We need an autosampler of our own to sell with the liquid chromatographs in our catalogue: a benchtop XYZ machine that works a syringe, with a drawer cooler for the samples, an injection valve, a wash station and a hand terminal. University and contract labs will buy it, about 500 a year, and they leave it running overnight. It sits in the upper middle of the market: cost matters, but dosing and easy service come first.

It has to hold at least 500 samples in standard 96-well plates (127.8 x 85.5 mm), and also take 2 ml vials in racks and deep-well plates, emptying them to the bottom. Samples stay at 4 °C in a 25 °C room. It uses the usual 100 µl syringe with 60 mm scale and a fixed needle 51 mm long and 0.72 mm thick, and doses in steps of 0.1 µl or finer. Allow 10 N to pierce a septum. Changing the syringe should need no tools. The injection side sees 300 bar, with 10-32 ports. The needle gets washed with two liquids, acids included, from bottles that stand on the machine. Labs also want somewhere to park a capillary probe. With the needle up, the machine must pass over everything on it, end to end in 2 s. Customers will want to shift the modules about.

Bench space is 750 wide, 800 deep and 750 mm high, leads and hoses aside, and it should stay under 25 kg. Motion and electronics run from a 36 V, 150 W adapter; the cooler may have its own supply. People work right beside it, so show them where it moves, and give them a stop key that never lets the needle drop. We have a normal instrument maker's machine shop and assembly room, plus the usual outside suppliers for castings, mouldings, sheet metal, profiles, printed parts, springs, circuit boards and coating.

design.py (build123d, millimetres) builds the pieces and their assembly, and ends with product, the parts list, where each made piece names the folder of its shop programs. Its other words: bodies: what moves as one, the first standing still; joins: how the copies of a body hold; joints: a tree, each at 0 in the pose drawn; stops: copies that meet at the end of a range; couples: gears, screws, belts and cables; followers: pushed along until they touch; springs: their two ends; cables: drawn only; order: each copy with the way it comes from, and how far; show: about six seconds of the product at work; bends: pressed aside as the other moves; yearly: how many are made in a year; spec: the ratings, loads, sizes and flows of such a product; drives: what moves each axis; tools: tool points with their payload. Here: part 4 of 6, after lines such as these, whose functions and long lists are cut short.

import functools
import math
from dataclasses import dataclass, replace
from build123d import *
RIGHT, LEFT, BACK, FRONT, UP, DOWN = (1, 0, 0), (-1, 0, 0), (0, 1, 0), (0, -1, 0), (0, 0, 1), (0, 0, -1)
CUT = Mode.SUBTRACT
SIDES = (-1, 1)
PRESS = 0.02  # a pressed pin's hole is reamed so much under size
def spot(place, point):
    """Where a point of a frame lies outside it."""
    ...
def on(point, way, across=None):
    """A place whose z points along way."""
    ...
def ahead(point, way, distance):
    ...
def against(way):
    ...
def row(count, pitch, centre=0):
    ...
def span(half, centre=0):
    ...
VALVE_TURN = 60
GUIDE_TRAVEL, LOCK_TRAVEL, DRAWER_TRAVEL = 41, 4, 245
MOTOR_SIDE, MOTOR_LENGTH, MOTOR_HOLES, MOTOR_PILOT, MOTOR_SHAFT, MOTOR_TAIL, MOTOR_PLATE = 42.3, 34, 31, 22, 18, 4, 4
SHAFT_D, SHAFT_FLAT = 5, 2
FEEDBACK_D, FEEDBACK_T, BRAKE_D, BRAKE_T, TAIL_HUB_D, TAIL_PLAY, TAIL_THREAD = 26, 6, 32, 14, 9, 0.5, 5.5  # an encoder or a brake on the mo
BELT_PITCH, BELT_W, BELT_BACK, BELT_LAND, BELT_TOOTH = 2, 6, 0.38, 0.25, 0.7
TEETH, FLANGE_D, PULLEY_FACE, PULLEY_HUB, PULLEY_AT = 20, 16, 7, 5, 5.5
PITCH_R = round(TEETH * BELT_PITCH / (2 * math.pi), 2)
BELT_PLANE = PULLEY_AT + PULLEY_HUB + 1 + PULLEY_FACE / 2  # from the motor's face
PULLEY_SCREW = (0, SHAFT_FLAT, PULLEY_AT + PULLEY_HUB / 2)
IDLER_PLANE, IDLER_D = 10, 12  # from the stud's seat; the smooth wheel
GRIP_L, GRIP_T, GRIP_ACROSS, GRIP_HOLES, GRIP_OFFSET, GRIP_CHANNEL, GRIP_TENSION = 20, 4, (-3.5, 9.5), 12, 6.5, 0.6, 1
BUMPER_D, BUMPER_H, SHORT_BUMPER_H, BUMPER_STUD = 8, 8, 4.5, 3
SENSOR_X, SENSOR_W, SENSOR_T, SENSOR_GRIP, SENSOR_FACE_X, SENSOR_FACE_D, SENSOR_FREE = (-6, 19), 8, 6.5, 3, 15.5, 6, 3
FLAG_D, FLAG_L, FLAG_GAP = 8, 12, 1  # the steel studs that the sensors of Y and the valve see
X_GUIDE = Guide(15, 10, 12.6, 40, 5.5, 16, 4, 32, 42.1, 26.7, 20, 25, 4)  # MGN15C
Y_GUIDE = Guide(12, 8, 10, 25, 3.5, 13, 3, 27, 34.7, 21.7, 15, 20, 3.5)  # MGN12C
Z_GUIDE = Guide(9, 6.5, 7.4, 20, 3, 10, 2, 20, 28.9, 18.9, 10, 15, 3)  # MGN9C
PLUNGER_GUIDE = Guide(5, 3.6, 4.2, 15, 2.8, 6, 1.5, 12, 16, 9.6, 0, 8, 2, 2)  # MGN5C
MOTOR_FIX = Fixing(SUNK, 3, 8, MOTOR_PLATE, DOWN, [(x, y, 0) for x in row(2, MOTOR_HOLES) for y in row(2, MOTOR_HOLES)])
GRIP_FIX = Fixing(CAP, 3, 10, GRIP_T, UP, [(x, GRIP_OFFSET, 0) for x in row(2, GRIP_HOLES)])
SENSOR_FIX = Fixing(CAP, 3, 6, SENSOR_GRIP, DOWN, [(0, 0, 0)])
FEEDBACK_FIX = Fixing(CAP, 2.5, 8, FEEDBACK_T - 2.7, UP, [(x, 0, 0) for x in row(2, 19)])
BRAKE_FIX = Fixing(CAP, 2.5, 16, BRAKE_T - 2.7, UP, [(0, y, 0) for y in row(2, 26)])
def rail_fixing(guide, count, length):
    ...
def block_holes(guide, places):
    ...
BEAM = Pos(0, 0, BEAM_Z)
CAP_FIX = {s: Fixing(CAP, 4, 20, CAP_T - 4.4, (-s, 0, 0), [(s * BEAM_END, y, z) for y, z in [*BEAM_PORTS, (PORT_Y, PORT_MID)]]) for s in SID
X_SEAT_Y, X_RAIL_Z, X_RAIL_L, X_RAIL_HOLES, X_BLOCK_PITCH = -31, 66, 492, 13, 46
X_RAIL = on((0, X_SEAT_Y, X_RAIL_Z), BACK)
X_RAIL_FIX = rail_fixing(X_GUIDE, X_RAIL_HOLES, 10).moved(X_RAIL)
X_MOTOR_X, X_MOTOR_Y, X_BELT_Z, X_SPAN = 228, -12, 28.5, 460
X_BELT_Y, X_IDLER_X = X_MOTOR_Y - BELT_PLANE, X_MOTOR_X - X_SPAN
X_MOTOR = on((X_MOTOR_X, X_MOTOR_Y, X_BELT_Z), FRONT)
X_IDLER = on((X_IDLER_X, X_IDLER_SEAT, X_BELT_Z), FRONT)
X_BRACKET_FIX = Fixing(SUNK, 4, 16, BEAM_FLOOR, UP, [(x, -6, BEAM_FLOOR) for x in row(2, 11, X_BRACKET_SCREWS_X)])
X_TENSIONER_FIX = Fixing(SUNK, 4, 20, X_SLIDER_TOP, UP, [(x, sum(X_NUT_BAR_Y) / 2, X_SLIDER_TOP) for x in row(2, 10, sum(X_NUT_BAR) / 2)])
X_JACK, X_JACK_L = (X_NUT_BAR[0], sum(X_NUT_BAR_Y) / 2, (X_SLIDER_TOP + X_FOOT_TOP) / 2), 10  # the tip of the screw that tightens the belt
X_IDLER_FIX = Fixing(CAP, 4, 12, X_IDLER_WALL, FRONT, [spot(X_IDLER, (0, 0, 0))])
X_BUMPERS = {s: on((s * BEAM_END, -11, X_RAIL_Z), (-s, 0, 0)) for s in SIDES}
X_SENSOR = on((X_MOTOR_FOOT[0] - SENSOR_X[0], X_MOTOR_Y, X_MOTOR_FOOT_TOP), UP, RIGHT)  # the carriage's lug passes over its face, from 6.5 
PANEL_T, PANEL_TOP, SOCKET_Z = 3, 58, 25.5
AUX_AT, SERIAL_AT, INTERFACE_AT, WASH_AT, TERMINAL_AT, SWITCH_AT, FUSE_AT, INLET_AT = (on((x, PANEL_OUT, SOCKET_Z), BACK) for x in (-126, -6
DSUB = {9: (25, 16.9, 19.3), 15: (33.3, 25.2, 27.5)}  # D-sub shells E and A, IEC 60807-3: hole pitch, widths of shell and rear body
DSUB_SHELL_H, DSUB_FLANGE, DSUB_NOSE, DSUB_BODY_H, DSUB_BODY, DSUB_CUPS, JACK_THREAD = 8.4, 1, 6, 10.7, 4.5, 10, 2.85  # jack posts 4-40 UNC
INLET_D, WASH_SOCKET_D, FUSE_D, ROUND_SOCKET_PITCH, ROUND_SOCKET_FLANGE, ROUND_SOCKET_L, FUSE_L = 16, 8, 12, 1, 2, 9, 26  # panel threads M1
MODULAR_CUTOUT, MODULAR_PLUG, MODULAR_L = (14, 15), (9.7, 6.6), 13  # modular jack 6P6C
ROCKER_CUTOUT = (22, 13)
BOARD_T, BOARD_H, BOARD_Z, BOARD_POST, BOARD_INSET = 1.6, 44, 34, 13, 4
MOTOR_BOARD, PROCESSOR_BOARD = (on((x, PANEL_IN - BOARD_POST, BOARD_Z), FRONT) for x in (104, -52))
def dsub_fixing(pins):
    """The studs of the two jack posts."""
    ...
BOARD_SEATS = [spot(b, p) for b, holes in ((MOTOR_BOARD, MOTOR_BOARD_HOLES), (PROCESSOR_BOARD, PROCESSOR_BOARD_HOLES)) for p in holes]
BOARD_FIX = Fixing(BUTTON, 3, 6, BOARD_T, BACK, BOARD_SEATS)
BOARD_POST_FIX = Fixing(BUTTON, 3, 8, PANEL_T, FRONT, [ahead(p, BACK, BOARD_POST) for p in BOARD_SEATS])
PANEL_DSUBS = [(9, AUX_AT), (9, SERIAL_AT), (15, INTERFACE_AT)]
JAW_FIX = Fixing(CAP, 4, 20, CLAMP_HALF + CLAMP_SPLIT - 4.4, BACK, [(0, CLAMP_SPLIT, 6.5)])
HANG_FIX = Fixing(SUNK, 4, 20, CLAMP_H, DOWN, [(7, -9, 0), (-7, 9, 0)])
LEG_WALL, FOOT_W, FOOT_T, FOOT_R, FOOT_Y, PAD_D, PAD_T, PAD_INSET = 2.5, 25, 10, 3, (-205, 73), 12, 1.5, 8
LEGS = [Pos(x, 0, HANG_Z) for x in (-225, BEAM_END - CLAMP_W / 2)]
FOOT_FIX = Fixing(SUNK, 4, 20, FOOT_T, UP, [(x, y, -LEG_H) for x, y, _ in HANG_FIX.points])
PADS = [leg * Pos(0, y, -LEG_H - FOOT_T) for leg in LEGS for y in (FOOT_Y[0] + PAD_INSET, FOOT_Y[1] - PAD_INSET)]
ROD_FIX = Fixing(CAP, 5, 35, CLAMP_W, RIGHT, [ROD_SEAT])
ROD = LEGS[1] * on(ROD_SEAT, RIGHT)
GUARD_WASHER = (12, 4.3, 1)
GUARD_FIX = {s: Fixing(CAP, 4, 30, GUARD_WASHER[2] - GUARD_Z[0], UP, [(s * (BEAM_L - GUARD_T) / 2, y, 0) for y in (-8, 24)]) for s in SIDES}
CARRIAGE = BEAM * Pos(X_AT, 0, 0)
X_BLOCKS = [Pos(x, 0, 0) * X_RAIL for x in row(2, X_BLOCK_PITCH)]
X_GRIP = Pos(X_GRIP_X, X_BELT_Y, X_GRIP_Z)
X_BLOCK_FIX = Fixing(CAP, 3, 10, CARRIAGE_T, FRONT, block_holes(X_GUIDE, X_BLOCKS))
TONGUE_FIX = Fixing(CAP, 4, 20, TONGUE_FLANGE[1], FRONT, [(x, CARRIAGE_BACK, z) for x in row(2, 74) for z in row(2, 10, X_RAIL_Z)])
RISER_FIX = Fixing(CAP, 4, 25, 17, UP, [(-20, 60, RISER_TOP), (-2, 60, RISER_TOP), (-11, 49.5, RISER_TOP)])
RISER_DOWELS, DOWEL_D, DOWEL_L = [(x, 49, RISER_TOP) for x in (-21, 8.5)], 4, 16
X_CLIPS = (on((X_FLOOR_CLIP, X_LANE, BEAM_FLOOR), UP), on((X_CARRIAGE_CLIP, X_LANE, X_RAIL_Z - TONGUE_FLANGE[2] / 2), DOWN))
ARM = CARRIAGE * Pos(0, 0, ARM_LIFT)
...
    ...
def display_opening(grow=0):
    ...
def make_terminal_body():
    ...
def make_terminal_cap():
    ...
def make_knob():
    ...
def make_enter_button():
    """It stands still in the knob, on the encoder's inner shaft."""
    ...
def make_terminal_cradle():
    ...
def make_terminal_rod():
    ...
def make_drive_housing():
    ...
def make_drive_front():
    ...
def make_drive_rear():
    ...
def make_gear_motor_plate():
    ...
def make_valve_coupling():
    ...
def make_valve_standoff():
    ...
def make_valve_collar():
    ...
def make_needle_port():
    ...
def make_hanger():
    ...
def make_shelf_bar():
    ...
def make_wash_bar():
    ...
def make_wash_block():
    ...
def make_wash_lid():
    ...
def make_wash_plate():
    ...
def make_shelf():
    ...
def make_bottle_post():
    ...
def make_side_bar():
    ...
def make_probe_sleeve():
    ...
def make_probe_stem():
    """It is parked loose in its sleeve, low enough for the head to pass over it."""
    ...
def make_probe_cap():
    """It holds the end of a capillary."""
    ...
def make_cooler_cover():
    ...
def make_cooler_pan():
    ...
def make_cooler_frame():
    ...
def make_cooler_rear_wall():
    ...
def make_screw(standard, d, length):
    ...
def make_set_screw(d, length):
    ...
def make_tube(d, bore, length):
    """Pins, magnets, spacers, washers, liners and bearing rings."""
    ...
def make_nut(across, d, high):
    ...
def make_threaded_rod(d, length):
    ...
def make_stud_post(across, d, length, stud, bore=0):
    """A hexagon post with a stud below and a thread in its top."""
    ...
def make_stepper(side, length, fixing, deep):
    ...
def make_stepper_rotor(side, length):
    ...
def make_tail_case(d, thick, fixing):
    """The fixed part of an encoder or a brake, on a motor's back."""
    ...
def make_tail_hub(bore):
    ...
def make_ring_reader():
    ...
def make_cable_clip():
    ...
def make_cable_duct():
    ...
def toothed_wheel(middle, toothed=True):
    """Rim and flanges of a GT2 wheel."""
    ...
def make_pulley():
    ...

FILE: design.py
def make_idler_wheel(toothed):
    with BuildPart() as wheel:
        toothed_wheel(IDLER_PLANE, toothed)
        disc(6.06, (0, 2 * IDLER_PLANE), CUT)
    return wheel.part


def make_idler_stud():
    low, high = span(PULLEY_FACE / 2 + 1.05, IDLER_PLANE)
    with BuildPart() as stud:
        turned((2, 0), (4, 0), (4, low), (3, low), (3, high), (4, high), (4, high + 0.4), (0, high + 0.4), (0, 9), (2, 9))
    return stud.part


def belt_teeth(at, places):
    """Corners of a belt's toothed side; at(s, h) lies s along the pitch line and h toward the back."""
    return [at(s + u, -BELT_LAND - depth) for s in places for u, depth in ((-0.6, 0), (-0.35, BELT_TOOTH), (0.35, BELT_TOOTH), (0.6, 0))]


def make_belt_loop(centres):
    """Round two wheels, the first at the origin; both ends meet in the clamp."""
    arc = TEETH * BELT_PITCH / 2

    def at(s, h):
        s %= 2 * (centres + arc)
        way, s = (1, s) if s < centres + arc else (-1, s - centres - arc)
        angle = math.pi * max(s - centres, 0) / arc
        return centres / 2 + way * (min(s, centres) - centres / 2 + (PITCH_R + h) * math.sin(angle)), way * (PITCH_R + h) * math.cos(angle)

    back = SlotCenterToCenter(centres, 2 * (PITCH_R + BELT_BACK)).moved(Pos(centres / 2, 0)).face().outer_wire()
    teeth = Wire.make_polygon(belt_teeth(at, [k * BELT_PITCH for k in range(centres + TEETH)]))
    with BuildPart() as belt:
        extrude(Face(back, [teeth]), BELT_W / 2, both=True)
    return belt.part


def make_y_belt():
    """From clamp to clamp: under one idler, over the pulley, under the other."""
    r, dy, dz = IDLER_D / 2 + BELT_BACK, Y_IDLER_PITCH / 2, Y_MOTOR_Z - Y_IDLER_Z
    wrap = math.atan2(dz, dy) + math.asin((r + PITCH_R) / math.hypot(dy, dz))
    slant = math.sqrt(dy ** 2 + dz ** 2 - (r + PITCH_R) ** 2)
    leaves, lands = wrap * PITCH_R + slant, wrap * (PITCH_R + r) + slant

    def at(s, h):
        side, s = math.copysign(1, s), abs(s)
        if s < leaves:
            a, run = min(s / PITCH_R, wrap), max(s - wrap * PITCH_R, 0)
            y, z = (PITCH_R + h) * math.sin(a) + run * math.cos(a), Y_MOTOR_Z + (PITCH_R + h) * math.cos(a) - run * math.sin(a)
        else:
            a = max(lands - s, 0) / r
            y, z = dy - (r - h) * math.sin(a) + max(s - lands, 0), Y_IDLER_Z - (r - h) * math.cos(a)
        return Y_MID + side * y, z

    clamps = [math.copysign(abs(y - Y_MID) - dy + lands, y - Y_MID) for y in Y_GRIP_Y]
    ends, count = (clamps[0] - GRIP_L / 2 + 1, clamps[1] + GRIP_L / 2 - 1), int(lands / BELT_PITCH)
    places = [k * BELT_PITCH for k in range(-count, count + 1)]
    for s, side in zip(clamps, SIDES):
        places += [s - side * k * BELT_PITCH for k in range(-4, int((abs(s) - lands) / BELT_PITCH))]
    back = [s * lands / 30 for s in range(30, -31, -1)]
    with BuildPart() as belt:
        prism(outline(at(ends[0], -BELT_LAND), *belt_teeth(at, sorted(places)), at(ends[1], -BELT_LAND), *[at(s, BELT_BACK - 0.02) for s in (ends[1], *back, ends[0])]), "X", span(BELT_W / 2, Y_BELT_X))
    return belt.part


def rail_section(guide, play=0.0):
    w, n, h = guide.width / 2 + play, guide.waist / 2 + play, guide.height
    half = [(w, -play), (w, 0.45 * h), (n, 0.58 * h), (n, 0.68 * h), (w, 0.8 * h), (w, h + play)]
    return outline(*half, *[(-y, z) for y, z in half[::-1]])


def make_rail(guide, length, count):
    with BuildPart() as rail:
        prism(rail_section(guide), "X", span(length / 2))
        clear(rail_fixing(guide, count, 0), guide.height)
    return rail.part


@functools.cache
def make_guide_block(guide):
    with BuildPart() as runner:
        block(span(guide.steel_l / 2), span(guide.block_w / 2), (guide.gap, guide.top))
        block(span(guide.block_l / 2), span(guide.block_w / 2 - 0.4), (guide.gap, guide.top - 0.5))
        prism(rail_section(guide, 0.05), "X", span(guide.block_l), CUT)
        for p in block_holes(guide, [Location()]):
            peg(guide.screw, p, DOWN, guide.thread, CUT)
    return runner.part


@functools.cache
def make_bumper(high):
    with BuildPart() as bumper:
        disc(BUMPER_D, (0, high))
        disc(3, (-BUMPER_STUD, 0))
    return bumper.part


def make_sensor():
    with BuildPart() as sensor:
        block(SENSOR_X, span(SENSOR_W / 2), (0, SENSOR_T))
        peg(SENSOR_FACE_D, (SENSOR_FACE_X, 0, SENSOR_T), DOWN, 0.1, CUT)
        clear(SENSOR_FIX, SENSOR_T)
    return sensor.part


def dsub_shell(pins, inset=0.0):
    w, h = DSUB[pins][1] / 2 - inset, DSUB_SHELL_H / 2 - inset
    return outline((-w, -h, 2), (w, -h, 2), (w - 1.4, h, 2), (1.4 - w, h, 2))


@functools.cache
def make_dsub_socket(pins, male=False):
    with BuildPart() as socket:
        prism(oblong(span(DSUB[pins][0] / 2 + 3), span(6.25), 1), "Z", (0, DSUB_FLANGE))
        prism(dsub_shell(pins), "Z", (DSUB_FLANGE, DSUB_FLANGE + DSUB_NOSE))
        prism(dsub_shell(pins, 0.6), "Z", (DSUB_FLANGE + 0.5, DSUB_FLANGE + DSUB_NOSE), CUT)
        prism(oblong(span(DSUB[pins][2] / 2), span(DSUB_BODY_H / 2), 2.5), "Z", (-DSUB_BODY, 0))
        prism(dsub_shell(pins, 2), "Z", (-DSUB_CUPS, -DSUB_BODY))  # the solder cups
        for count, y in ((pins // 2 + 1, -1.42), (pins // 2, 1.42)) * male:
            for x in row(count, 2.77):
                peg(1, (x, y, DSUB_FLANGE), UP, DSUB_NOSE - 1)
        clear(dsub_fixing(pins))
    return socket.part


def make_jack_post():
    with BuildPart() as post:
        hexagon(4.75, (0, DSUB_NOSE))
        disc(3, (-dsub_fixing(9).length, 0))
        disc(JACK_THREAD, (1, DSUB_NOSE), CUT)
    return post.part


def make_dsub_plug(pins, length, ribs):
    half, base = DSUB[pins][0] / 2 + (2 if ribs else 3.5), DSUB_FLANGE + DSUB_NOSE
    with BuildPart() as plug:
        prism(dsub_shell(pins, 0.6), "Z", (DSUB_FLANGE + 0.5, base))
        shoulder = base + (0.85 if ribs else 0.62) * length
        prism(outline((-half, base), (half, base), (half, shoulder), (half / 2, base + length), (-half / 2, base + length), (-half, shoulder)), "Y", span(7.5))
        disc(9, (base + length, base + length + (11 if ribs else 4)))
        for k in range(ribs):  # the bend relief
            disc(14 - k, (base + length + 1 + 2.6 * k, base + length + 2.6 * (k + 1)))
        for x in row(0 if ribs else 2, DSUB[pins][0]):  # thumb screws
            peg(JACK_THREAD - 0.05, (x, 0, base), DOWN, 3.5)
            peg(3.5, (x, 0, base + 5), UP, length - 5)
            peg(6.5, (x, 0, base + length - 2), UP, 12)
    return plug.part


@functools.cache
def make_round_socket(d, depth=ROUND_SOCKET_L):
    with BuildPart() as socket:
        disc(d + 3, (0, ROUND_SOCKET_FLANGE))
        disc(d, (-depth, 0))
        if depth == ROUND_SOCKET_L:
            disc(d - 3, (-6, ROUND_SOCKET_FLANGE), CUT)
        else:  # the slot in a fuse holder's cap
            block(span(4), span(0.6), (1, ROUND_SOCKET_FLANGE), CUT)
    return socket.part


@functools.cache
def make_round_plug(d, length, nose):
    with BuildPart() as plug:
        turned((0, -6), (nose / 2, -6), (nose / 2, ROUND_SOCKET_FLANGE), (d / 2, ROUND_SOCKET_FLANGE), (d / 2, 0.65 * length), (0.3 * d, length), (0, length))
    return plug.part


def snap_in(cutout, depth):
    """Body, bezel and spring barbs of a part that snaps into the rear panel."""
    w, h = cutout[0] / 2 - 0.1, cutout[1] / 2 - 0.1
    prism(oblong(span(w), span(h), 2), "Z", (-depth, 0))
    prism(oblong(span(w + 2.5), span(h + 1.5), 2), "Z", (0, 2))
    prism(outline((-w - 0.6, -PANEL_T), (w + 0.6, -PANEL_T), (w, -PANEL_T - 5), (-w, -PANEL_T - 5)), "Y", span(3))


def make_modular_jack():
    with BuildPart() as jack:
        snap_in(MODULAR_CUTOUT, MODULAR_L)
        block(span(MODULAR_PLUG[0] / 2), span(MODULAR_PLUG[1] / 2), (-8, 2), CUT)
    return jack.part


def make_modular_plug():
    with BuildPart() as plug:
        block(span(MODULAR_PLUG[0] / 2), span(MODULAR_PLUG[1] / 2), (-8, 2))
        prism(oblong(span(6), span(4.5), 1), "Z", (2, 15))
    return plug.part


def make_rocker_switch():
    w, h = ROCKER_CUTOUT[0] / 2 + 0.9, ROCKER_CUTOUT[1] / 2 - 1.1
    with BuildPart() as switch:
        snap_in(ROCKER_CUTOUT, 14)
        prism(outline((-w, 2), (w, 2), (w, 8, 1), (-w, 7, 1)), "Y", span(h))
    return switch.part


def make_lead_screw():
    with BuildPart() as screw:
        disc(SCREW_D, (SCREW_Z[0], SLIDE_H - 2 * BEARING_W))
        disc(JOURNAL_D, (SLIDE_H - 2 * BEARING_W, SCREW_Z[1]))
    return screw.part


def make_lead_nut():
    with BuildPart() as nut:
        disc(NUT_D + 0.04, NUT_Z)
        disc(SCREW_D + 0.1, NUT_Z, CUT)
        peg(3.1, ahead(NUT_SCREW, BACK, -SCREW_Y), FRONT, NUT_D, CUT)
    return nut.part


def make_screw_coupling():
    with BuildPart() as coupling:
        turned((JOURNAL_D / 2, 0), (COUPLING_D / 2, 0), (COUPLING_D / 2, COUPLING_L), (SHAFT_D / 2, COUPLING_L), (SHAFT_D / 2, COUPLING_L / 2), (JOURNAL_D / 2, COUPLING_L / 2))
        for p in COUPLING_SCREWS:
            peg(3, p, against(COUPLING_WAY), COUPLING_D, CUT)
    return coupling.part


def make_syringe_barrel():
    with BuildPart() as barrel:
        disc(BARREL_D, (BARREL_Z[0] + HUB_L, BARREL_Z[1]))
        disc(BARREL_FLANGE_D, (BARREL_Z[1] - BARREL_FLANGE_T, BARREL_Z[1]))
        disc(BARREL_BORE, BARREL_Z, CUT)
    return barrel.part


def make_syringe_needle():
    low, r = BARREL_Z[0], BARREL_D / 2
    with BuildPart() as needle:
        turned((0.085, NEEDLE_TIP), (NEEDLE_D / 2, NEEDLE_TIP), (NEEDLE_D / 2, low), (r - 1, low), (r, low + 1), (r, low + HUB_L), (0.085, low + HUB_L))
    return needle.part


def make_syringe_plunger():
    with BuildPart() as plunger:
        disc(BARREL_BORE - 0.03, (BARREL_Z[0] + HUB_L, BARREL_Z[0] + HUB_L + 4))  # PTFE tip
        disc(BARREL_BORE - 0.2, (BARREL_Z[0] + HUB_L, BUTTON_Z[0]))
        disc(BUTTON_D, BUTTON_Z)
        disc(BUTTON_FLANGE_D, (BUTTON_Z[1] - BUTTON_FLANGE_T, BUTTON_Z[1]))
    return plunger.part


def make_latch_pin():
    with BuildPart() as pin:
        disc(3, (-4, 0))
        disc(LATCH_PIN_D - 0.05, (0, LATCH_PIN_L))
        disc(8, (LATCH_PIN_L, LATCH_PIN_L + 2))
        hexagon(2, (LATCH_PIN_L + 0.6, LATCH_PIN_L + 2), CUT)
    return pin.part


def make_latch_ring():
    """Squeezed by 0.4 between the latch and the pin's head, it keeps the latch where it is set."""
    with BuildPart() as ring:
        Torus((RING_BORE + RING_CORD) / 2, RING_CORD / 2)
    return ring.part

def make_stud_rod(d, length, stud):
    with BuildPart() as rod:
        disc(d, (0, length))
        disc(3, (-stud, 0))
    return rod.part


def make_guide_rod(top, both_ends):
    length = top - LOWER_GUIDE_TOP
    with BuildPart() as rod:
        disc(GUIDE_ROD_D - 0.016, (0, length))  # f7
        for z, way in [(0, UP), (length, DOWN)][:1 + both_ends]:
            peg(GUIDE_ROD_FIX.d, (0, 0, z), way, GUIDE_ROD_THREAD, CUT)
    return rod.part


def make_spring_eye():
    with BuildPart() as eye:
        disc(3, (-BUMPER_STUD, 0))
        disc(5, (0, EYE_L))
        for s in SIDES:
            block((s * 0.8, s * 3), span(3), (2, EYE_L), CUT)
        peg(2, (-3, 0, EYE_L - 2), RIGHT, 6, CUT)
    return eye.part


@functools.cache
def make_spring_post():
    with BuildPart() as post:
        disc(3, (-BUMPER_STUD, 0))
        hexagon(5, (0, 3))
        disc(SPRING_POST_D, (3, SPRING_POST_L))
        disc(5, (SPRING_POST_L - 1, SPRING_POST_L))
    return post.part


def make_solenoid_plunger():
    with BuildPart() as plunger:
        disc(SOLENOID_PIN, (0.2 - SLIDE_SKIN, 8))
        disc(5, (8, SOLENOID_L + 6))
    return plunger.part


def make_solenoid():
    with BuildPart() as coil:
        disc(SOLENOID_D, (0, SOLENOID_L))
        disc(5.1, (8 - LOCK_TRAVEL, SOLENOID_L), CUT)
        disc(SOLENOID_PIN + 0.1, (0, SOLENOID_L), CUT)
    return coil.part


def make_display():
    with BuildPart() as display:
        prism(display_opening(5), "Z", (-TERMINAL_FACE - 5, -TERMINAL_FACE))
        prism(display_opening(-0.2), "Z", (-TERMINAL_FACE, -0.6))
    return display.part


def make_keypad():
    with BuildPart() as foil:
        prism(oblong(span(TERMINAL_HALF - 1), span(TERMINAL_L / 2 - TERMINAL_R - 0.5), 1), "Z", (0, FOIL_T))
        for x, y in KEYS:  # four function keys, escape and stop
            prism(oblong(span(KEY_SIZE[0] / 2, x), span(KEY_SIZE[1] / 2, y), 1), "Z", (FOIL_T, FOIL_T + 0.5))
        prism(display_opening(), "Z", (0, FOIL_T), CUT)
        peg(16, (0, KNOB_Y, 0), UP, FOIL_T, CUT)
    return foil.part


def make_encoder():
    with BuildPart() as encoder:
        block(span(6), span(6), (-TERMINAL_FACE - 6.5, -TERMINAL_FACE))
        disc(ENCODER_BUSH, (-TERMINAL_FACE, 3))
        disc(5.06, (-6, 3), CUT)
        disc(ENTER_ROD + 0.06, (-7.5, 3), CUT)
    return encoder.part


def make_encoder_shaft():
    with BuildPart() as shaft:
        disc(5, (-5.95, 3.1))
        disc(ENCODER_SHAFT - ENCODER_PLAY, (3.1, KNOB_HUB[1] - 0.3))
        block(span(ENCODER_SHAFT), (-ENCODER_SHAFT, -ENCODER_FLAT), KNOB_HUB, CUT)
        disc(ENTER_ROD + 0.06, (-6, KNOB_Z[1]), CUT)
    return shaft.part


def make_encoder_push_rod():
    with BuildPart() as rod:
        disc(ENTER_ROD, (ENTER_PUSH - 7.4, ENTER.position.Z + ENTER_SEAT))
    return rod.part


def make_grommet(d, wall, squeeze=0):
    r = d / 2
    with BuildPart() as grommet:
        turned((r - 2, -wall - 1.5), (r + 0.4, -wall - 1.5), (r + 0.9, -wall), (r + squeeze, -wall), (r + squeeze, 0), (r + 1.2, 0), (r + 1.2, 1.5), (r - 2, 1.5))
    return grommet.part


def make_gear_motor():
    with BuildPart() as motor:
        disc(GEAR_MOTOR_D, (GEAR_FACE - 28, GEAR_FACE))
        disc(GEAR_MOTOR_D - 2, (GEAR_FACE - GEAR_MOTOR_L, GEAR_FACE - 28))
        disc(GEAR_PILOT, (GEAR_FACE, GEAR_FACE + 2))
        disc(VALVE_SHAFT + 0.06, (GEAR_FACE - 12, GEAR_FACE + 2), CUT)
        for p in GEAR_MOTOR_FIX.points:
            peg(3, p, DOWN, 5.5, CUT)
    return motor.part


def make_gear_motor_shaft():
    with BuildPart() as shaft:
        disc(VALVE_SHAFT, (GEAR_FACE - 11.9, GEAR_FACE + GEAR_SHAFT_L))
        block(span(VALVE_SHAFT), (-VALVE_SHAFT, 0.5 - VALVE_SHAFT / 2), (GEAR_FACE + 4, 0), CUT)
    return shaft.part


def make_valve_body():
    with BuildPart() as body:
        disc(STANDOFF_D, (STANDOFF_L, COLLAR_Z[1]))
        disc(VALVE_D, (COLLAR_Z[1], VALVE_SPLIT))
        disc(VALVE_SHAFT + 0.06, (STANDOFF_L, VALVE_SPLIT), CUT)
        disc(ROTOR_D + 0.2, (VALVE_SPLIT - ROTOR_L, VALVE_SPLIT), CUT)
        with BuildSketch(Plane.XY.offset(VALVE_SPLIT)):  # the rotor's lug stops at the ends of this pocket, with the ports in line
            SlotArc(Edge.make_circle(LUG_R, start_angle=0, end_angle=VALVE_TURN), LUG_D + 0.02)
        extrude(amount=-ROTOR_L, mode=CUT)
        for p in STATOR_FIX.points:
            peg(3, p, DOWN, 7, CUT)
    return body.part


def make_valve_rotor():
    with BuildPart() as rotor:
        disc(VALVE_SHAFT, (GEAR_FACE + GEAR_SHAFT_L + 0.5, VALVE_SPLIT - ROTOR_L))
        disc(ROTOR_D, (VALVE_SPLIT - ROTOR_L, VALVE_SPLIT))
        peg(LUG_D, (LUG_R, 0, VALVE_SPLIT - ROTOR_L + 1), UP, ROTOR_L - 4)
        block(span(VALVE_SHAFT), (-VALVE_SHAFT, 0.5 - VALVE_SHAFT / 2), (GEAR_FACE, HUB_Z[1]), CUT)
        with BuildSketch(Plane.XY.offset(VALVE_SPLIT)), PolarLocations(0, 3):  # the seal's three grooves each join two ports
            SlotArc(Edge.make_circle(SEAL_FACE_R, start_angle=90 - VALVE_TURN, end_angle=90), PASSAGE_D)
        extrude(amount=-0.5, mode=CUT)
    return rotor.part


def coned_port(place, passage):
    """A 10-32 port below its mouth, and the passage that goes on from it."""
    cone, floor = -PORT_DEPTH - PORT_CONE_L, -PORT_DEPTH - PORT_CONE_L - PORT_PILOT
    cutter = revolve(Plane.XZ * outline((0, 2), (PORT_THREAD / 2, 2), (PORT_THREAD / 2, -PORT_DEPTH), (PORT_CONE / 2, -PORT_DEPTH), (SLEEVE_D / 2, cone), (SLEEVE_D / 2, floor),
                                        (PASSAGE_D / 2, floor), (PASSAGE_D / 2, -passage), (0, -passage)), Axis.Z, mode=Mode.PRIVATE)
    with Locations(place):
        add(cutter, mode=CUT)


def make_valve_stator():
    with BuildPart() as stator:
        turned((0, VALVE_SPLIT), (VALVE_D / 2, VALVE_SPLIT), (VALVE_D / 2, VALVE_NOSE - 2), (VALVE_D / 2 - 2, VALVE_NOSE), (0, VALVE_NOSE))
        block(span(VALVE_D), (PORT_SEAT, VALVE_D), (VALVE_SPLIT + 1, VALVE_NOSE), CUT)
        clear(STATOR_FIX, VALVE_NOSE - VALVE_SPLIT)
        for place in SPLAYED_PORTS.values():
            coned_port(place, 16)
        coned_port(on((0, PORT_SEAT, NEEDLE_PORT_AT), BACK), PORT_SEAT - SEAL_FACE_R + 0.2)
        peg(PASSAGE_D + 0.05, (0, SEAL_FACE_R, VALVE_SPLIT), UP, NEEDLE_PORT_AT - VALVE_SPLIT + 0.6, CUT)
    return stator.part


def make_loop_nut():
    """With its ferrule, on the end of the sample loop."""
    across, high, stud = LOOP_NUT
    with BuildPart() as nut:
        hexagon(across, (1, 1 + high))
        turned((0, 1), (PORT_THREAD / 2, 1), (PORT_THREAD / 2, -stud), (PORT_CONE / 2, -stud), (PORT_CONE / 2, -PORT_DEPTH), (SLEEVE_D / 2 + 0.09, 0.2 - PORT_DEPTH - PORT_CONE_L), (0, 0.2 - PORT_DEPTH - PORT_CONE_L))
        disc(SLEEVE_D, (-VALVE_D, VALVE_D), CUT)
    return nut.part


def make_needle_seal():
    with BuildPart() as seal:  # its mouth is flared
        turned((SEAL_BORE / 2, SEAL_FLOOR), (SEAL_D / 2, SEAL_FLOOR), (SEAL_D / 2, SEAL_TOP), (SEAL_FLARE / 2, SEAL_TOP), (SEAL_BORE / 2, SEAL_TOP - 1.2))
    return seal.part


def make_seal_ferrule():
    """The port drives it into the valve's cone, and it closes on the seal."""
    seat, bore, grow = -PORT_GAP - PORT_DEPTH, (SEAL_D - FERRULE_SQUEEZE) / 2, FERRULE_SQUEEZE / 2
    with BuildPart() as ferrule:
        turned((bore, -PORT_THREAD_L), (PORT_CONE / 2 + grow, -PORT_THREAD_L), (PORT_CONE / 2 + grow, seat), (SLEEVE_D / 2 + 0.09 + grow, seat + 0.2 - PORT_CONE_L), (bore, seat + 0.2 - PORT_CONE_L))
    return ferrule.part


def make_wash_valve():
    with BuildPart() as valve:
        disc(WASH_VALVE_D, (-WASH_VALVE_H, 0))
        disc(FLUID_THREAD, (0, WASH_PLATE[2] + 6))
        disc(2, (-WASH_VALVE_H / 2 - 1, WASH_PLATE[2] + 6), CUT)
        peg(2, (0, 0, -WASH_VALVE_H / 2), RIGHT, WASH_VALVE_D, CUT)
        peg(FLUID_THREAD, spot(WASH_INLET, (0, 0, -5.5)), RIGHT, WASH_VALVE_D, CUT)
    return valve.part


def make_wash_coil():
    with BuildPart() as coil:
        disc(WASH_VALVE_D + 1, (-WASH_VALVE_H - WASH_COIL_H, -WASH_VALVE_H))
        fillet(coil.edges().sort_by(Axis.Z)[0], 2)
    return coil.part


@functools.cache
def make_fitting(thread, stud, d, length, bore):
    """A finger-tight tube nut or a hose nipple."""
    with BuildPart() as fitting:
        turned((bore / 2, -stud), (thread / 2, -stud), (thread / 2, 0), (d / 2, 0), (d / 2, length - 1), (d / 2 - 1, length), (bore / 2, length))
    return fitting.part


def make_post_cap():
    d, length, crown = POST_CAP
    with BuildPart() as cap:
        turned((POST_D / 2 - 0.05, POST_H + crown - length), (d / 2, POST_H + crown - length), (d / 2, POST_H + crown, 2), (0, POST_H + crown), (0, POST_H), (POST_D / 2 - 0.05, POST_H))
    return cap.part


def make_drain_nipple():
    across, high = DRAIN_HEX
    with BuildPart() as nipple:
        disc(DRAIN_THREAD, (-COLD_PLATE_T, 0))
        hexagon(across, (0, high))
        disc(DRAIN_D, (high, DRAIN_L))
        disc(DRAIN_BORE, (-COLD_PLATE_T, DRAIN_L), CUT)
    return nipple.part


def make_lead_seal():
    with BuildPart() as seal:
        add(make_grommet(LEAD_SEAL_D, FRAME_T, LEAD_SQUEEZE))
        disc(LEAD_SEAL_D - 2, (-FRAME_T - 1.5, 1.5))
        for d, x, y in LEAD_BORES:
            peg(d, (x, y, 1.5), DOWN, FRAME_T + 3, CUT)
    return seal.part


def make_peltier():
    with BuildPart() as stage:
        block(span(PELTIER / 2), (HOT_FACE - PELTIER_T, HOT_FACE), span(PELTIER / 2, PELTIER_Z))
    return stage.part


def make_cut_out():
    with BuildPart() as switch:
        block(span(CUT_OUT_SIZE[0] / 2), (0, CUT_OUT_SIZE[1]), span(CUT_OUT_SIZE[2] / 2))
    return switch.part


def make_rear_foot():
    d, pad = REAR_FOOT
    with BuildPart() as foot:
        turned((0, 0), (d / 2, 0), (d / 2, pad - 2), (d / 4, pad), (0, pad))
        hexagon(8, (pad, pad + 3))
        disc(REAR_FOOT_STUD, (pad, COOLER_AT[2] + SHEET_T + REAR_FOOT_IN))
    return foot.part


def make_fan():
    with BuildPart() as fan:
        prism(oblong(span(FAN_SIDE / 2), span(FAN_SIDE / 2), 4), "Z", (0, FAN_T))
        disc(FAN_SIDE - 3, (0, FAN_T), CUT)
        disc(32, (1, FAN_T))
        with Locations((0, 0, FAN_T - 1)):
            Box(FAN_SIDE - 1, 3, 2)
        for k in range(7):
            with Locations(Rot(0, 0, k * 360 / 7) * Pos(26, 0, 6.5) * Rot(30, 0, 0)):
                Box(22, 16, 1)
        for p in FAN_FIX.points:
            peg(4, p, UP, FAN_T, CUT)
    return fan.part


def make_microplate():
    length, width, high = PLATE_SIZE
    with BuildPart() as plate:
        prism(oblong(span(length / 2), span(width / 2), 3.2), "Z", (0, 2.5))
        prism(oblong(span(length / 2 - 2), span(width / 2 - 2), 2), "Z", (2.5, high))
        with BuildSketch(Plane.XY.offset(high)), GridLocations(WELL_PITCH, WELL_PITCH, 12, 8):
            Circle(3.4)
        extrude(amount=-11, mode=CUT)
    return plate.part


def make_coiled_cord():
    """The turns of the terminal's cord, along the way that it hangs."""
    path = Edge.make_spline(COIL_PATH)
    turns = int(path.length / COIL_PITCH)
    return Compound([Solid.make_torus((COIL_D - COIL_WIRE) / 2, COIL_WIRE / 2, Plane(path @ (k / turns), z_dir=path % (k / turns))) for k in range(turns + 1)])


# ================================================================ Where the repeated parts stand
AXIS_MOTORS = [BEAM * X_MOTOR, ARM * Y_MOTOR, HEAD * Z_MOTOR]
PULLEYS = [*AXIS_MOTORS[:2], AXIS_MOTORS[2] * Pos(0, 0, BELT_PLANE + Z_BELT_PLANE) * Rot(0, 180, 0)]
*FEEDBACKS, BRAKE = (p * Pos(0, 0, -MOTOR_LENGTH) for p in AXIS_MOTORS)
FEEDBACKS.append(SLIDE * PLUNGER_MOTOR * Pos(0, 0, -SMALL_LENGTH))
BELT_GRIPS = [CARRIAGE * X_GRIP, *(ARM * p for p in Y_GRIPS), SLIDE * Z_GRIP]
SENSORS = [BEAM * X_SENSOR, ARM * Y_SENSOR, HEAD * Z_SENSOR, SLIDE * GUIDE_SENSOR, *(VALVE_DRIVE * p for p in VALVE_SENSORS), SLIDE * PLUNGER_SENSOR]
CLIPS = [BEAM * X_CLIPS[0], CARRIAGE * X_CLIPS[1], *(ARM * p for p in Y_CLIPS), HEAD * HEAD_CLIP, SLIDE * SLIDE_CLIP]
SPACERS = [*(HEAD * on(p, RIGHT) for p in HEAD_BOARD_SEATS), *(SLIDE * on(p, BACK) for p in SLIDE_BOARD_SEATS)]
DSUB9_SOCKETS = [BEAM * AUX_AT, VALVE_DRIVE * DRIVE_SOCKET]
JACK_POSTS = [place * Pos(x, 0, DSUB_FLANGE) for pins, place in (*((pins, BEAM * p) for pins, p in PANEL_DSUBS), (9, DSUB9_SOCKETS[1])) for x, *_ in dsub_fixing(pins).points]
PANEL_NUT = Pos(0, 0, -PANEL_T - 2)
VALVE_AT = VALVE_DRIVE * VALVE
DRAWERS_AT = [COOLER * p for p in DRAWERS]
RUNNERS = [p * Pos(0, (FRAME_T + LINER_END) / 2, 0) * Rot(0, 0, turn) for p in DRAWERS_AT for turn in (0, 180)]
POSTS = [WASH * Pos(*p) for p in POST_FIX.points]

# name: body, then each pattern with the place of its frame
SCREWS = {
    "Left cap screw": ("frame", (CAP_FIX[-1], BEAM)),
    "Right cap screw": ("frame", (CAP_FIX[1], BEAM)),
    "X rail screw": ("frame", (X_RAIL_FIX, BEAM)),
    "X bracket screw": ("frame", (X_BRACKET_FIX, BEAM)),
    "X tensioner screw": ("frame", (X_TENSIONER_FIX, BEAM)),
    "X motor screw": ("frame", (MOTOR_FIX, AXIS_MOTORS[0])),
    "X encoder screw": ("frame", (FEEDBACK_FIX, FEEDBACKS[0])),
    "X idler screw": ("frame", (X_IDLER_FIX, BEAM)),
    "X sensor screw": ("frame", (SENSOR_FIX, SENSORS[0])),
    "Board screw": ("frame", (BOARD_FIX, BEAM)),
    "Board post screw": ("frame", (BOARD_POST_FIX, BEAM)),
    "Jaw screw": ("frame", *((JAW_FIX, p) for p in CLAMPS)),
    "Clamp screw": ("frame", *((HANG_FIX, p) for k, p in enumerate(CLAMPS, 1) if k not in ON_YOKE)),
    "Yoke clamp screw": ("frame", *((YOKE_HANG_FIX, COOLER * p) for p in COOLER_CLAMPS)),
    "Foot screw": ("frame", *((FOOT_FIX, p) for p in LEGS)),
    "Rod screw": ("frame", (ROD_FIX, LEGS[1])),
    "Guard screw": ("frame", *((f, BEAM) for f in GUARD_FIX.values())),
    "X block screw": ("carriage", (X_BLOCK_FIX, CARRIAGE)),
    "X grip screw": ("carriage", (GRIP_FIX, BELT_GRIPS[0])),
    "Tongue screw": ("carriage", (TONGUE_FIX, CARRIAGE)),
    "Riser screw": ("carriage", (RISER_FIX, CARRIAGE)),
    "Y motor screw": ("carriage", (MOTOR_FIX, AXIS_MOTORS[1])),
    "Y encoder screw": ("carriage", (FEEDBACK_FIX, FEEDBACKS[1])),
    "Y idler screw": ("carriage", (Y_IDLER_FIX, ARM)),
    "Y tower screw": ("carriage", (Y_TOWER_FIX, ARM)),
    "Y shelf screw": ("carriage", (Y_SHELF_FIX, ARM)),
    "Y sensor screw": ("carriage", (SENSOR_FIX, SENSORS[1])),
    "Y rail screw": ("arm", (Y_RAIL_FIX, ARM)),
    "Y grip screw": ("arm", *((GRIP_FIX, p) for p in BELT_GRIPS[1:3])),
    "Nose screw": ("arm", (NOSE_FIX, ARM)),
    "Tail screw": ("arm", (TAIL_FIX, ARM)),
    "Front anchor screw": ("arm", (ANCHOR_NOSE_FIX, ARM)),
    "Rear anchor screw": ("arm", (ANCHOR_TAIL_FIX, ARM)),
    "Head screw": ("arm", (HEAD_FIX, ARM)),
    "Cover lock screw": ("arm", *((f, HEAD) for f in COVER_FIX.values())),
    "Z rail screw": ("arm", (Z_RAIL_FIX, HEAD)),
    "Z bracket screw": ("arm", (Z_BRACKET_FIX, HEAD)),
    "Z motor screw": ("arm", (Z_MOTOR_FIX, HEAD)),
    "Z brake screw": ("arm", (BRAKE_FIX, BRAKE)),
    "Z encoder screw": ("arm", (SENSOR_FIX, HEAD * Z_READER)),
    "Z idler screw": ("arm", (Z_IDLER_FIX, HEAD)),
    "Z sensor screw": ("arm", (SENSOR_FIX, SENSORS[2])),
    "Head board screw": ("arm", (HEAD_BOARD_FIX, HEAD)),
    "Cable bracket screw": ("arm", (CABLE_BRACKET_FIX, HEAD)),
    "Z block screw": ("slide", (Z_BLOCK_FIX, SLIDE)),
    "Z grip screw": ("slide", (GRIP_FIX, BELT_GRIPS[3])),
    "Keeper screw": ("slide", (KEEPER_FIX, SLIDE)),
    "Mount screw": ("slide", (MOUNT_FIX, SLIDE)),
    "Slide board screw": ("slide", (SLIDE_BOARD_FIX, SLIDE)),
    "Plunger rail screw": ("slide", (PLUNGER_RAIL_FIX, SLIDE)),
    "Plunger motor screw": ("slide", (SMALL_FIX, SLIDE * PLUNGER_MOTOR)),
    "Plunger encoder screw": ("slide", (FEEDBACK_FIX, FEEDBACKS[2])),
    "Housing screw": ("slide", (WEDGE_FIX, SLIDE)),
    "Slide sensor screw": ("slide", (SENSOR_FIX, SENSORS[3]), (SENSOR_FIX, SENSORS[6])),
    "Drive block screw": ("plunger", (DRIVE_BLOCK_FIX, SLIDE)),
    "Carrier screw": ("plunger", (CARRIER_FIX, SLIDE)),
    "Upper guide screw": ("upper guide", (UPPER_GUIDE_FIX, SLIDE)),
    "Needle keeper": ("upper guide", (NEEDLE_KEEPER_FIX, SLIDE)),
    "Guide rod screw": ("needle guide", (GUIDE_ROD_FIX, SLIDE)),
    "Flag screw": ("needle guide", (FLAG_FIX, SLIDE)),
    "Terminal cap screw": ("frame", *((f, TERMINAL) for f in SIDE_CAP_FIX.values())),
    "Cradle screw": ("frame", (CRADLE_FIX, TERMINAL)),
    "Cradle thumb screw": ("frame", (CRADLE_LOCK_FIX, TERMINAL)),
    "Drive front screw": ("frame", (DRIVE_FRONT_FIX, VALVE_DRIVE)),
    "Drive rear screw": ("frame", (DRIVE_REAR_FIX, VALVE_DRIVE)),
    "Valve sensor screw": ("frame", *((SENSOR_FIX, p) for p in SENSORS[4:6])),
    "Gear plate screw": ("frame", (GEAR_PLATE_FIX, VALVE_AT)),
    "Gear motor screw": ("frame", (GEAR_MOTOR_FIX, VALVE_AT)),

    "Collar screw": ("frame", (COLLAR_FIX, VALVE_AT)),
    "Stator screw": ("frame", (STATOR_FIX, VALVE_AT)),
    "Wash bar screw": ("frame", (WASH_FIX, WASH)),
    "Wash block screw": ("frame", (BLOCK_FIX, WASH)),
    "Lid thumb screw": ("frame", (LID_FIX, WASH)),
    "Wash plate screw": ("frame", (WASH_PLATE_FIX, WASH)),
    "Shelf screw": ("frame", (SHELF_FIX, WASH)),
    "Post screw": ("frame", (POST_FIX, WASH)),
    "Side bar screw": ("frame", (SIDE_FIX, SIDE)),
    "Probe cap screw": ("probe", (STEM_CAP_FIX, SIDE * PROBE)),
    "Case screw": ("frame", *((f, COOLER) for f in CASE_FIX.values())),
    "Yoke screw": ("frame", *((f, COOLER) for f in YOKE_FIX.values())),
    "Pan screw": ("frame", *((f, COOLER) for f in PAN_FIX.values())),
    "Frame screw": ("frame", (FRAME_FIX, COOLER)),
    "Catch screw": ("frame", (CATCH_FIX, COOLER)),
    "Cold plate screw": ("frame", (COLD_FIX, COOLER)),
    "Cold block screw": ("frame", (COLD_BLOCK_FIX, COOLER)),
    "Stack screw": ("frame", (STACK_FIX, COOLER)),
    "Vent screw": ("frame", (VENT_FIX, COOLER)),
    "Fan screw": ("frame", (FAN_FIX, COOLER * FAN)),
    "Tray screw": (None, *((TRAY_FIX, p) for p in DRAWERS_AT)),
    "Drawer front screw": (None, *((FRONT_FIX, p) for p in DRAWERS_AT)),
    "Drawer stop": (None, *((STOP_FIX, p) for p in DRAWERS_AT)),
}


def screw_places(name):
    return [frame * on(ahead(p, f.way, -f.grip), against(f.way)) for f, frame in SCREWS[name][1:] for p in f.points]


def screws(name):
    f = SCREWS[name][1][0]
    return [place * make_screw(f.standard, f.d, f.length) for place in screw_places(name)]


def copies(piece, places, frame=Location()):
    return [frame * place * piece for place in places]


if __name__ == "__main__":
    assembly = Compound(children=[
        BEAM * make_beam(),  # Beam-1
        BEAM * make_left_cap(),  # Left beam cap-1
        BEAM * make_right_cap(),  # Right beam cap-1
        BEAM * make_rear_panel(),  # Rear panel-1
        BEAM * X_RAIL * make_rail(X_GUIDE, X_RAIL_L, X_RAIL_HOLES),  # X rail-1
        BEAM * make_x_motor_bracket(),  # X motor bracket-1
        BEAM * make_x_tensioner(),  # X tensioner-1
        BEAM * make_x_nut_bar(),  # X nut bar-1
        BEAM * on(ahead(X_JACK, LEFT, X_JACK_L), LEFT) * make_set_screw(3, X_JACK_L),  # X jack screw-1
        BEAM * on((X_IDLER_X, X_BELT_Y, X_BELT_Z), FRONT) * make_belt_loop(X_SPAN),  # X belt-1
        *copies(make_stepper(MOTOR_SIDE, MOTOR_LENGTH, MOTOR_FIX, 4.5), AXIS_MOTORS),  # Axis motor
        *copies(make_stepper_rotor(MOTOR_SIDE, MOTOR_LENGTH), AXIS_MOTORS),  # Axis motor rotor
        *copies(make_pulley(), PULLEYS),  # Pulley
        *copies(make_set_screw(3, 5), [p * on(ahead(PULLEY_SCREW, BACK, 5), BACK) for p in PULLEYS]),  # Pulley set screw
        *copies(make_tail_case(FEEDBACK_D, FEEDBACK_T, FEEDBACK_FIX), FEEDBACKS),  # Motor encoder
        *copies(make_tail_hub(SHAFT_D - 2 * PRESS), FEEDBACKS),  # Motor encoder disc
        BRAKE * make_tail_case(BRAKE_D, BRAKE_T, BRAKE_FIX),  # Z brake-1
        BRAKE * make_tail_hub(SHAFT_D + 0.03),  # Z brake hub-1
        HEAD * Z_READER * make_ring_reader(),  # Z encoder-1
        HEAD * Z_RING * make_tube(*RING_SIZE),  # Z encoder ring-1
        *copies(make_cable_clip(), CLIPS),  # Cable clip
        *copies(make_idler_stud(), [BEAM * X_IDLER, HEAD * Z_IDLER]),  # Toothed idler stud
        *copies(make_idler_wheel(True), [BEAM * X_IDLER, HEAD * Z_IDLER]),  # Toothed idler
        *copies(make_belt_grip(), BELT_GRIPS),  # Belt grip
        *copies(make_bumper(BUMPER_H), [*(BEAM * p for p in X_BUMPERS.values()), *(HEAD * p for p in Z_BUMPERS)]),  # Bumper
        *copies(make_sensor(), SENSORS),  # Proximity sensor
        BEAM * MOTOR_BOARD * make_motor_board(),  # Motor board-1
        BEAM * PROCESSOR_BOARD * make_processor_board(),  # Processor board-1
        *copies(make_nut(5.5, 3, BOARD_POST), [on(p, BACK) for p in BOARD_SEATS], BEAM),  # Board post
        *copies(make_dsub_socket(9), DSUB9_SOCKETS),  # Socket 9
        BEAM * SERIAL_AT * make_dsub_socket(9, True),  # Serial socket-1
        BEAM * INTERFACE_AT * make_dsub_socket(15),  # Socket 15-1
        *copies(make_jack_post(), JACK_POSTS),  # Jack post
        BEAM * INLET_AT * make_round_socket(INLET_D),  # Supply inlet-1
        BEAM * INLET_AT * PANEL_NUT * make_nut(INLET_D + 3, INLET_D, 2),  # Supply inlet nut-1
        BEAM * WASH_AT * make_round_socket(WASH_SOCKET_D),  # Wash socket-1
        BEAM * WASH_AT * PANEL_NUT * make_nut(WASH_SOCKET_D + 3, WASH_SOCKET_D, 2),  # Wash socket nut-1
        BEAM * FUSE_AT * make_round_socket(FUSE_D, FUSE_L),  # Fuse holder-1
        BEAM * FUSE_AT * PANEL_NUT * make_nut(FUSE_D + 3, FUSE_D, 2),  # Fuse holder nut-1
        BEAM * TERMINAL_AT * make_modular_jack(),  # Terminal jack-1
        BEAM * SWITCH_AT * make_rocker_switch(),  # Power switch-1
        *copies(make_dsub_plug(9, 24, 4), DSUB9_SOCKETS),  # Valve lead plug
        BEAM * INTERFACE_AT * make_dsub_plug(15, 34, 0),  # Interface plug-1
        BEAM * WASH_AT * make_round_plug(9, 26, WASH_SOCKET_D - 3),  # Wash plug-1
        BEAM * TERMINAL_AT * make_modular_plug(),  # Terminal plug-1
        *copies(make_clamp(), CLAMPS),  # Clamp
        *copies(make_clamp_jaw(), CLAMPS),  # Clamp jaw
        *copies(make_leg(), LEGS),  # Leg
        *copies(make_foot(), LEGS),  # Foot
        *copies(make_tube(PAD_D, 0, PAD_T), [p * Pos(0, 0, -PAD_T) for p in PADS]),  # Foot pad
        BEAM * make_guard(),  # Guard-1
        *copies(make_tube(*GUARD_WASHER), [p * Pos(0, 0, -GUARD_WASHER[2]) for p in screw_places("Guard screw")]),  # Guard washer
        *copies(make_guide_block(X_GUIDE), X_BLOCKS, CARRIAGE),  # X block
        CARRIAGE * make_carriage(),  # Carriage-1
        CARRIAGE * make_riser(),  # Riser-1
        *copies(make_tube(DOWEL_D, 0, DOWEL_L), [Pos(*ahead(p, DOWN, DOWEL_L / 2)) for p in RISER_DOWELS], CARRIAGE),  # Riser dowel
        ARM * make_crosshead(),  # Crosshead-1
        *copies(make_guide_block(Y_GUIDE), Y_BLOCKS, ARM),  # Y block
        *copies(make_idler_stud(), Y_IDLERS, ARM),  # Smooth idler stud
        *copies(make_idler_wheel(False), Y_IDLERS, ARM),  # Smooth idler
        ARM * make_arm(),  # Arm-1
        ARM * make_arm_nose(),  # Arm nose-1
        ARM * make_arm_tail(),  # Arm tail-1
        ARM * Y_RAIL * make_rail(Y_GUIDE, Y_RAIL_L, Y_RAIL_HOLES),  # Y rail-1
        ARM * make_y_belt(),  # Y belt-1
        *copies(make_belt_anchor(), Y_GRIPS, ARM),  # Belt anchor
        *copies(make_bumper(SHORT_BUMPER_H), Y_BUMPERS, ARM),  # Short bumper
        ARM * Y_FLAG * make_stud_rod(FLAG_D, FLAG_L, BUMPER_STUD),  # Y flag-1
        ARM * Y_DUCT * make_cable_duct(),  # Cable duct-1
        HEAD * make_head_chassis(),  # Head chassis-1
        HEAD * make_head_cover(),  # Head cover-1
        HEAD * Pos(0, 0, HEAD_H - HEAD_CAP_T) * make_head_cap(),  # Head cap-1
        HEAD * on((0, COVER_T + WINDOW_T - HEAD_D, 0), FRONT) * make_window(),  # Window-1
        HEAD * Z_RAIL * make_rail(Z_GUIDE, Z_RAIL_L, Z_RAIL_HOLES),  # Z rail-1
        HEAD * make_z_motor_bracket(),  # Z motor bracket-1
        HEAD * on((Z_BELT_X, Z_BELT_Y, Z_IDLER_Z), RIGHT, UP) * make_belt_loop(Z_SPAN),  # Z belt-1
        HEAD * HEAD_BOARD * make_head_board(),  # Head board-1
        HEAD * make_cable_bracket(),  # Cable bracket-1
        *copies(make_tube(6, 3.2, HEAD_SPACER), SPACERS),  # Board spacer
        *copies(make_nut(5.5, 3, 2.4), [on(ahead(p, LEFT, BOARD_T), LEFT) for p in HEAD_BOARD_SEATS], HEAD),  # Board nut
        *copies(make_spring_post(), [HEAD * UPPER_POST, SLIDE * LOWER_POST]),  # Spring post
        Pos(*SPRING_ENDS[0]) * make_balance_spring(),  # Balance spring-1
        SLIDE * make_z_slide(),  # Z slide-1
        *copies(make_guide_block(Z_GUIDE), Z_BLOCKS, SLIDE),  # Z block
        SLIDE * make_plunger_motor_mount(),  # Plunger motor mount-1
        SLIDE * SLIDE_BOARD * make_slide_board(),  # Slide board-1
        SLIDE * PLUNGER_MOTOR * make_stepper(SMALL_SIDE, SMALL_LENGTH, SMALL_FIX, SMALL_PLATE),  # Plunger motor-1
        SLIDE * PLUNGER_MOTOR * make_stepper_rotor(SMALL_SIDE, SMALL_LENGTH),  # Plunger motor rotor-1
        SLIDE * COUPLING * make_screw_coupling(),  # Screw coupling-1
        *copies(make_set_screw(3, 4), [on(ahead(p, COUPLING_WAY, -4), against(COUPLING_WAY)) for p in COUPLING_SCREWS], SLIDE * COUPLING),  # Coupling set screw
        SLIDE * SCREW_AXIS * make_lead_screw(),  # Lead screw-1
        SLIDE * SCREW_AXIS * make_lead_nut(),  # Lead nut-1
        SLIDE * on(ahead(NUT_SCREW, FRONT, 4), FRONT) * make_set_screw(3, 4),  # Nut set screw-1
        SLIDE * make_bearing_keeper(),  # Bearing keeper-1
        SLIDE * SCREW_AXIS * Pos(0, 0, SLIDE_H) * make_tube(BEARING_RING, JOURNAL_D + 0.1, KEEPER_SPACER),  # Bearing spacer-1
        *copies(make_tube(BEARING_D, BEARING_RING + 0.1, BEARING_W), BEARINGS, SLIDE),  # Bearing outer ring
        *copies(make_tube(BEARING_RING, JOURNAL_D, BEARING_W), BEARINGS, SLIDE),  # Bearing inner ring
        SLIDE * make_drive_block(),  # Drive block-1
        SLIDE * make_nut_carrier(),  # Nut carrier-1
        SLIDE * PLUNGER_RAIL * make_rail(PLUNGER_GUIDE, PLUNGER_RAIL_L, PLUNGER_RAIL_HOLES),  # Plunger rail-1
        *copies(make_guide_block(PLUNGER_GUIDE), PLUNGER_BLOCKS, SLIDE),  # Plunger block
        SLIDE * make_plunger_holder(),  # Plunger holder-1
        SLIDE * NEEDLE_AXIS * Pos(0, 0, BUTTON_Z[1]) * make_holder_disc(),  # Holder disc-1
        SLIDE * NEEDLE_AXIS * on((0, 0, BUTTON_Z[1] + 0.5), DOWN) * make_threaded_rod(3, STUD_L),  # Holder stud-1
        SLIDE * NEEDLE_AXIS * Pos(0, 0, DRIVE_NOSE_Z[1]) * make_holder_nut(),  # Holder nut-1
        SLIDE * make_syringe_adapter(),  # Syringe adapter-1
        *copies(make_tube(MAGNET_D, 0, MAGNET_T), [on((0, SLIDE_FACE, z), way) for way in (BACK, FRONT) for z in MAGNET_Z], SLIDE),  # Magnet
        *copies(make_tube(PIN_D, 0, PIN_L), [on(ahead(p, FRONT, ADAPTER_T), BACK) for p in ADAPTER_PINS], SLIDE),  # Adapter pin
        SLIDE * LATCH * make_barrel_latch(),  # Barrel latch-1
        SLIDE * LATCH * make_latch_pin(),  # Latch pin-1
        SLIDE * LATCH_STOP * Pos(0, 0, LATCH_STOP_H - LATCH_STOP_L) * make_tube(LATCH_STOP_D, 0, LATCH_STOP_L),  # Latch stop-1
        SLIDE * LATCH * Pos(0, 0, (LATCH_TOP + LATCH_PIN_L) / 2) * make_latch_ring(),  # Latch O-ring-1
        SLIDE * NEEDLE_AXIS * make_syringe_barrel(),  # Syringe barrel-1
        SLIDE * NEEDLE_AXIS * make_syringe_needle(),  # Syringe needle-1
        SLIDE * NEEDLE_AXIS * make_syringe_plunger(),  # Syringe plunger-1
        SLIDE * make_upper_guide(),  # Upper needle guide-1
        SLIDE * make_lower_guide(),  # Lower needle guide-1
        SLIDE * GUIDE_RODS[0] * make_guide_rod(FLAG_Z[0], True),  # Long guide rod-1
        SLIDE * GUIDE_RODS[1] * make_guide_rod(SHORT_ROD_TOP, False),  # Short guide rod-1
        *copies(make_tube(BUSH_D + PRESS, GUIDE_ROD_D + 0.03, BUSH_L), BUSHES, SLIDE),  # Guide bush
        *copies(make_spring_eye(), EYES, SLIDE),  # Spring eye
        Pos(*RETURN_ENDS[0]) * make_guide_spring(),  # Guide spring-1
        SLIDE * FINGER * make_drawer_finger(),  # Drawer finger-1
        SLIDE * make_guide_flag(),  # Guide flag-1
        SLIDE * make_guide_vane(),  # Guide vane-1
        SLIDE * on(ahead(VANE_SCREW, BACK, 4), BACK) * make_set_screw(3, 4),  # Vane set screw-1
        SLIDE * make_solenoid_housing(),  # Solenoid housing-1
        SLIDE * SOLENOID * make_solenoid(),  # Lock solenoid-1
        SLIDE * SOLENOID * make_solenoid_plunger(),  # Lock solenoid plunger-1
        ROD * make_terminal_rod(),  # Terminal rod-1
        TERMINAL * make_terminal_cradle(),  # Terminal cradle-1
        TERMINAL * make_terminal_body(),  # Terminal body-1
        *copies(make_terminal_cap(), [Rot(0, 0, 180), Location()], TERMINAL),  # Terminal cap
        TERMINAL * TERMINAL_BOARD * make_terminal_board(),  # Terminal board-1
        TERMINAL * make_display(),  # Display-1
        TERMINAL * make_keypad(),  # Keypad-1
        TERMINAL * KNOB * make_encoder(),  # Encoder-1
        TERMINAL * KNOB * make_encoder_shaft(),  # Encoder shaft-1
        TERMINAL * KNOB * make_encoder_push_rod(),  # Encoder push rod-1
        TERMINAL * KNOB * make_nut(10, ENCODER_BUSH, 2),  # Encoder nut-1
        TERMINAL * KNOB * make_knob(),  # Knob-1
        TERMINAL * KNOB * on(ahead(KNOB_SCREW, FRONT, KNOB_SCREW_L), FRONT) * make_set_screw(KNOB_SCREW_D, KNOB_SCREW_L),  # Knob set screw-1
        TERMINAL * ENTER * make_enter_button(),  # Enter button-1
        TERMINAL * on((*CORD_HOLE, -TERMINAL_T), DOWN) * make_grommet(GROMMET_D, TERMINAL_BACK),  # Terminal grommet-1
        Location() * make_coiled_cord(),  # Coiled cord-1
        VALVE_DRIVE * make_drive_housing(),  # Drive housing-1
        VALVE_DRIVE * make_drive_front(),  # Drive front-1
        VALVE_DRIVE * make_drive_rear(),  # Drive rear-1
        *copies(make_tube(DRIVE_PIN_D, 0, DRIVE_PIN_L), [on(ahead(p, BACK, DRIVE_PIN_IN), FRONT) for p in DRIVE_PINS], VALVE_DRIVE),  # Loop pin
        *copies(make_stud_post(5.5, 3, GEAR_POST, 4.5), [on(p, DOWN) for p in GEAR_POSTS], VALVE_AT),  # Hexagon post
        VALVE_AT * make_gear_motor_plate(),  # Gear motor plate-1
        VALVE_AT * make_gear_motor(),  # Valve motor-1
        VALVE_AT * make_gear_motor_shaft(),  # Valve motor shaft-1
        VALVE_AT * make_valve_coupling(),  # Valve coupling-1
        *copies(make_set_screw(HUB_SCREW_D, 5), [on((0, -VALVE_SHAFT / 2 - 4.5, z), FRONT) for z in HUB_SCREWS], VALVE_AT),  # Valve set screw
        VALVE_AT * VALVE_FLAG * make_stud_rod(FLAG_D, FLAG_L, BUMPER_STUD),  # Valve flag-1
        VALVE_AT * make_valve_standoff(),  # Valve standoff-1
        VALVE_AT * make_valve_collar(),  # Valve collar-1
        VALVE_AT * make_valve_body(),  # Valve body-1

        VALVE_AT * make_valve_rotor(),  # Valve rotor-1
        VALVE_AT * make_valve_stator(),  # Valve stator-1
        VALVE_DRIVE * NEEDLE_PORT * make_needle_port(),  # Needle port-1
        VALVE_DRIVE * NEEDLE_PORT * make_needle_seal(),  # Needle seal-1
        VALVE_DRIVE * NEEDLE_PORT * make_seal_ferrule(),  # Seal ferrule-1
        *copies(make_loop_nut(), LOOP_PORTS, VALVE_AT),  # Loop nut
        *copies(make_hanger(), [WASH, SIDE]),  # Hanger
        WASH * make_shelf_bar(),  # Shelf bar-1
        WASH * make_wash_bar(),  # Wash bar-1
        WASH * make_wash_block(),  # Wash block-1
        WASH * make_wash_lid(),  # Wash lid-1
        *copies(make_tube(LINER_D - 0.1, 4, LINER_L), [Pos(0, y, WASH_TOP - LINER_L - 1) for y in WELLS_Y], WASH),  # Wash liner
        WASH * on((0, BLOCK_Y[1], DRAIN_Z), BACK) * make_set_screw(FLUID_THREAD, DRAIN_PLUG_L),  # Drain plug-1
        WASH * on((0, OUTLET_Y, BLOCK_BOTTOM), DOWN) * make_fitting(FLUID_THREAD, NIPPLE_STUD, 8, 12, 3.5),  # Hose nipple-1
        *copies(make_stud_post(8, FLUID_THREAD, UNION_L, UNION_STUD, 2), [on((0, y, BLOCK_BOTTOM), DOWN) for y in WELLS_Y], WASH),  # Wash union
        *copies(make_stud_post(5.5, 3, UNION_L, WASH_POST_STUD), [on(p, DOWN) for p in WASH_POSTS], WASH),  # Wash post
        WASH * make_wash_plate(),  # Wash plate-1
        *copies(make_wash_valve(), WASH_VALVES, WASH),  # Wash valve
        *copies(make_wash_coil(), WASH_VALVES, WASH),  # Wash valve coil
        *copies(make_fitting(FLUID_THREAD, 5, 8, 22, 3.1), [p * WASH_INLET for p in WASH_VALVES], WASH),  # Solvent fitting
        WASH * make_shelf(),  # Shelf-1
        *copies(make_bottle_post(), POSTS),  # Bottle post
        *copies(make_post_cap(), POSTS),  # Post cap
        SIDE * make_side_bar(),  # Side bar-1
        SIDE * PROBE * make_probe_sleeve(),  # Probe sleeve-1
        SIDE * PROBE * make_probe_stem(),  # Probe stem-1
        SIDE * PROBE * make_probe_cap(),  # Probe cap-1
        SIDE * PROBE * Pos(0, 0, STEM_TOP) * make_fitting(5, 7, 10, 5, 1.7),  # Probe nut-1
        SIDE * Pos(0, RED_NUT_Y, -HANGER_H) * make_fitting(5, 7, 10, 13, 1.7),  # Red nut-1
        COOLER * make_cooler_cover(),  # Cooler cover-1
        COOLER * make_cooler_pan(),  # Cooler pan-1
        COOLER * make_cooler_frame(),  # Cooler frame-1
        COOLER * make_cooler_rear_wall(),  # Cooler rear wall-1
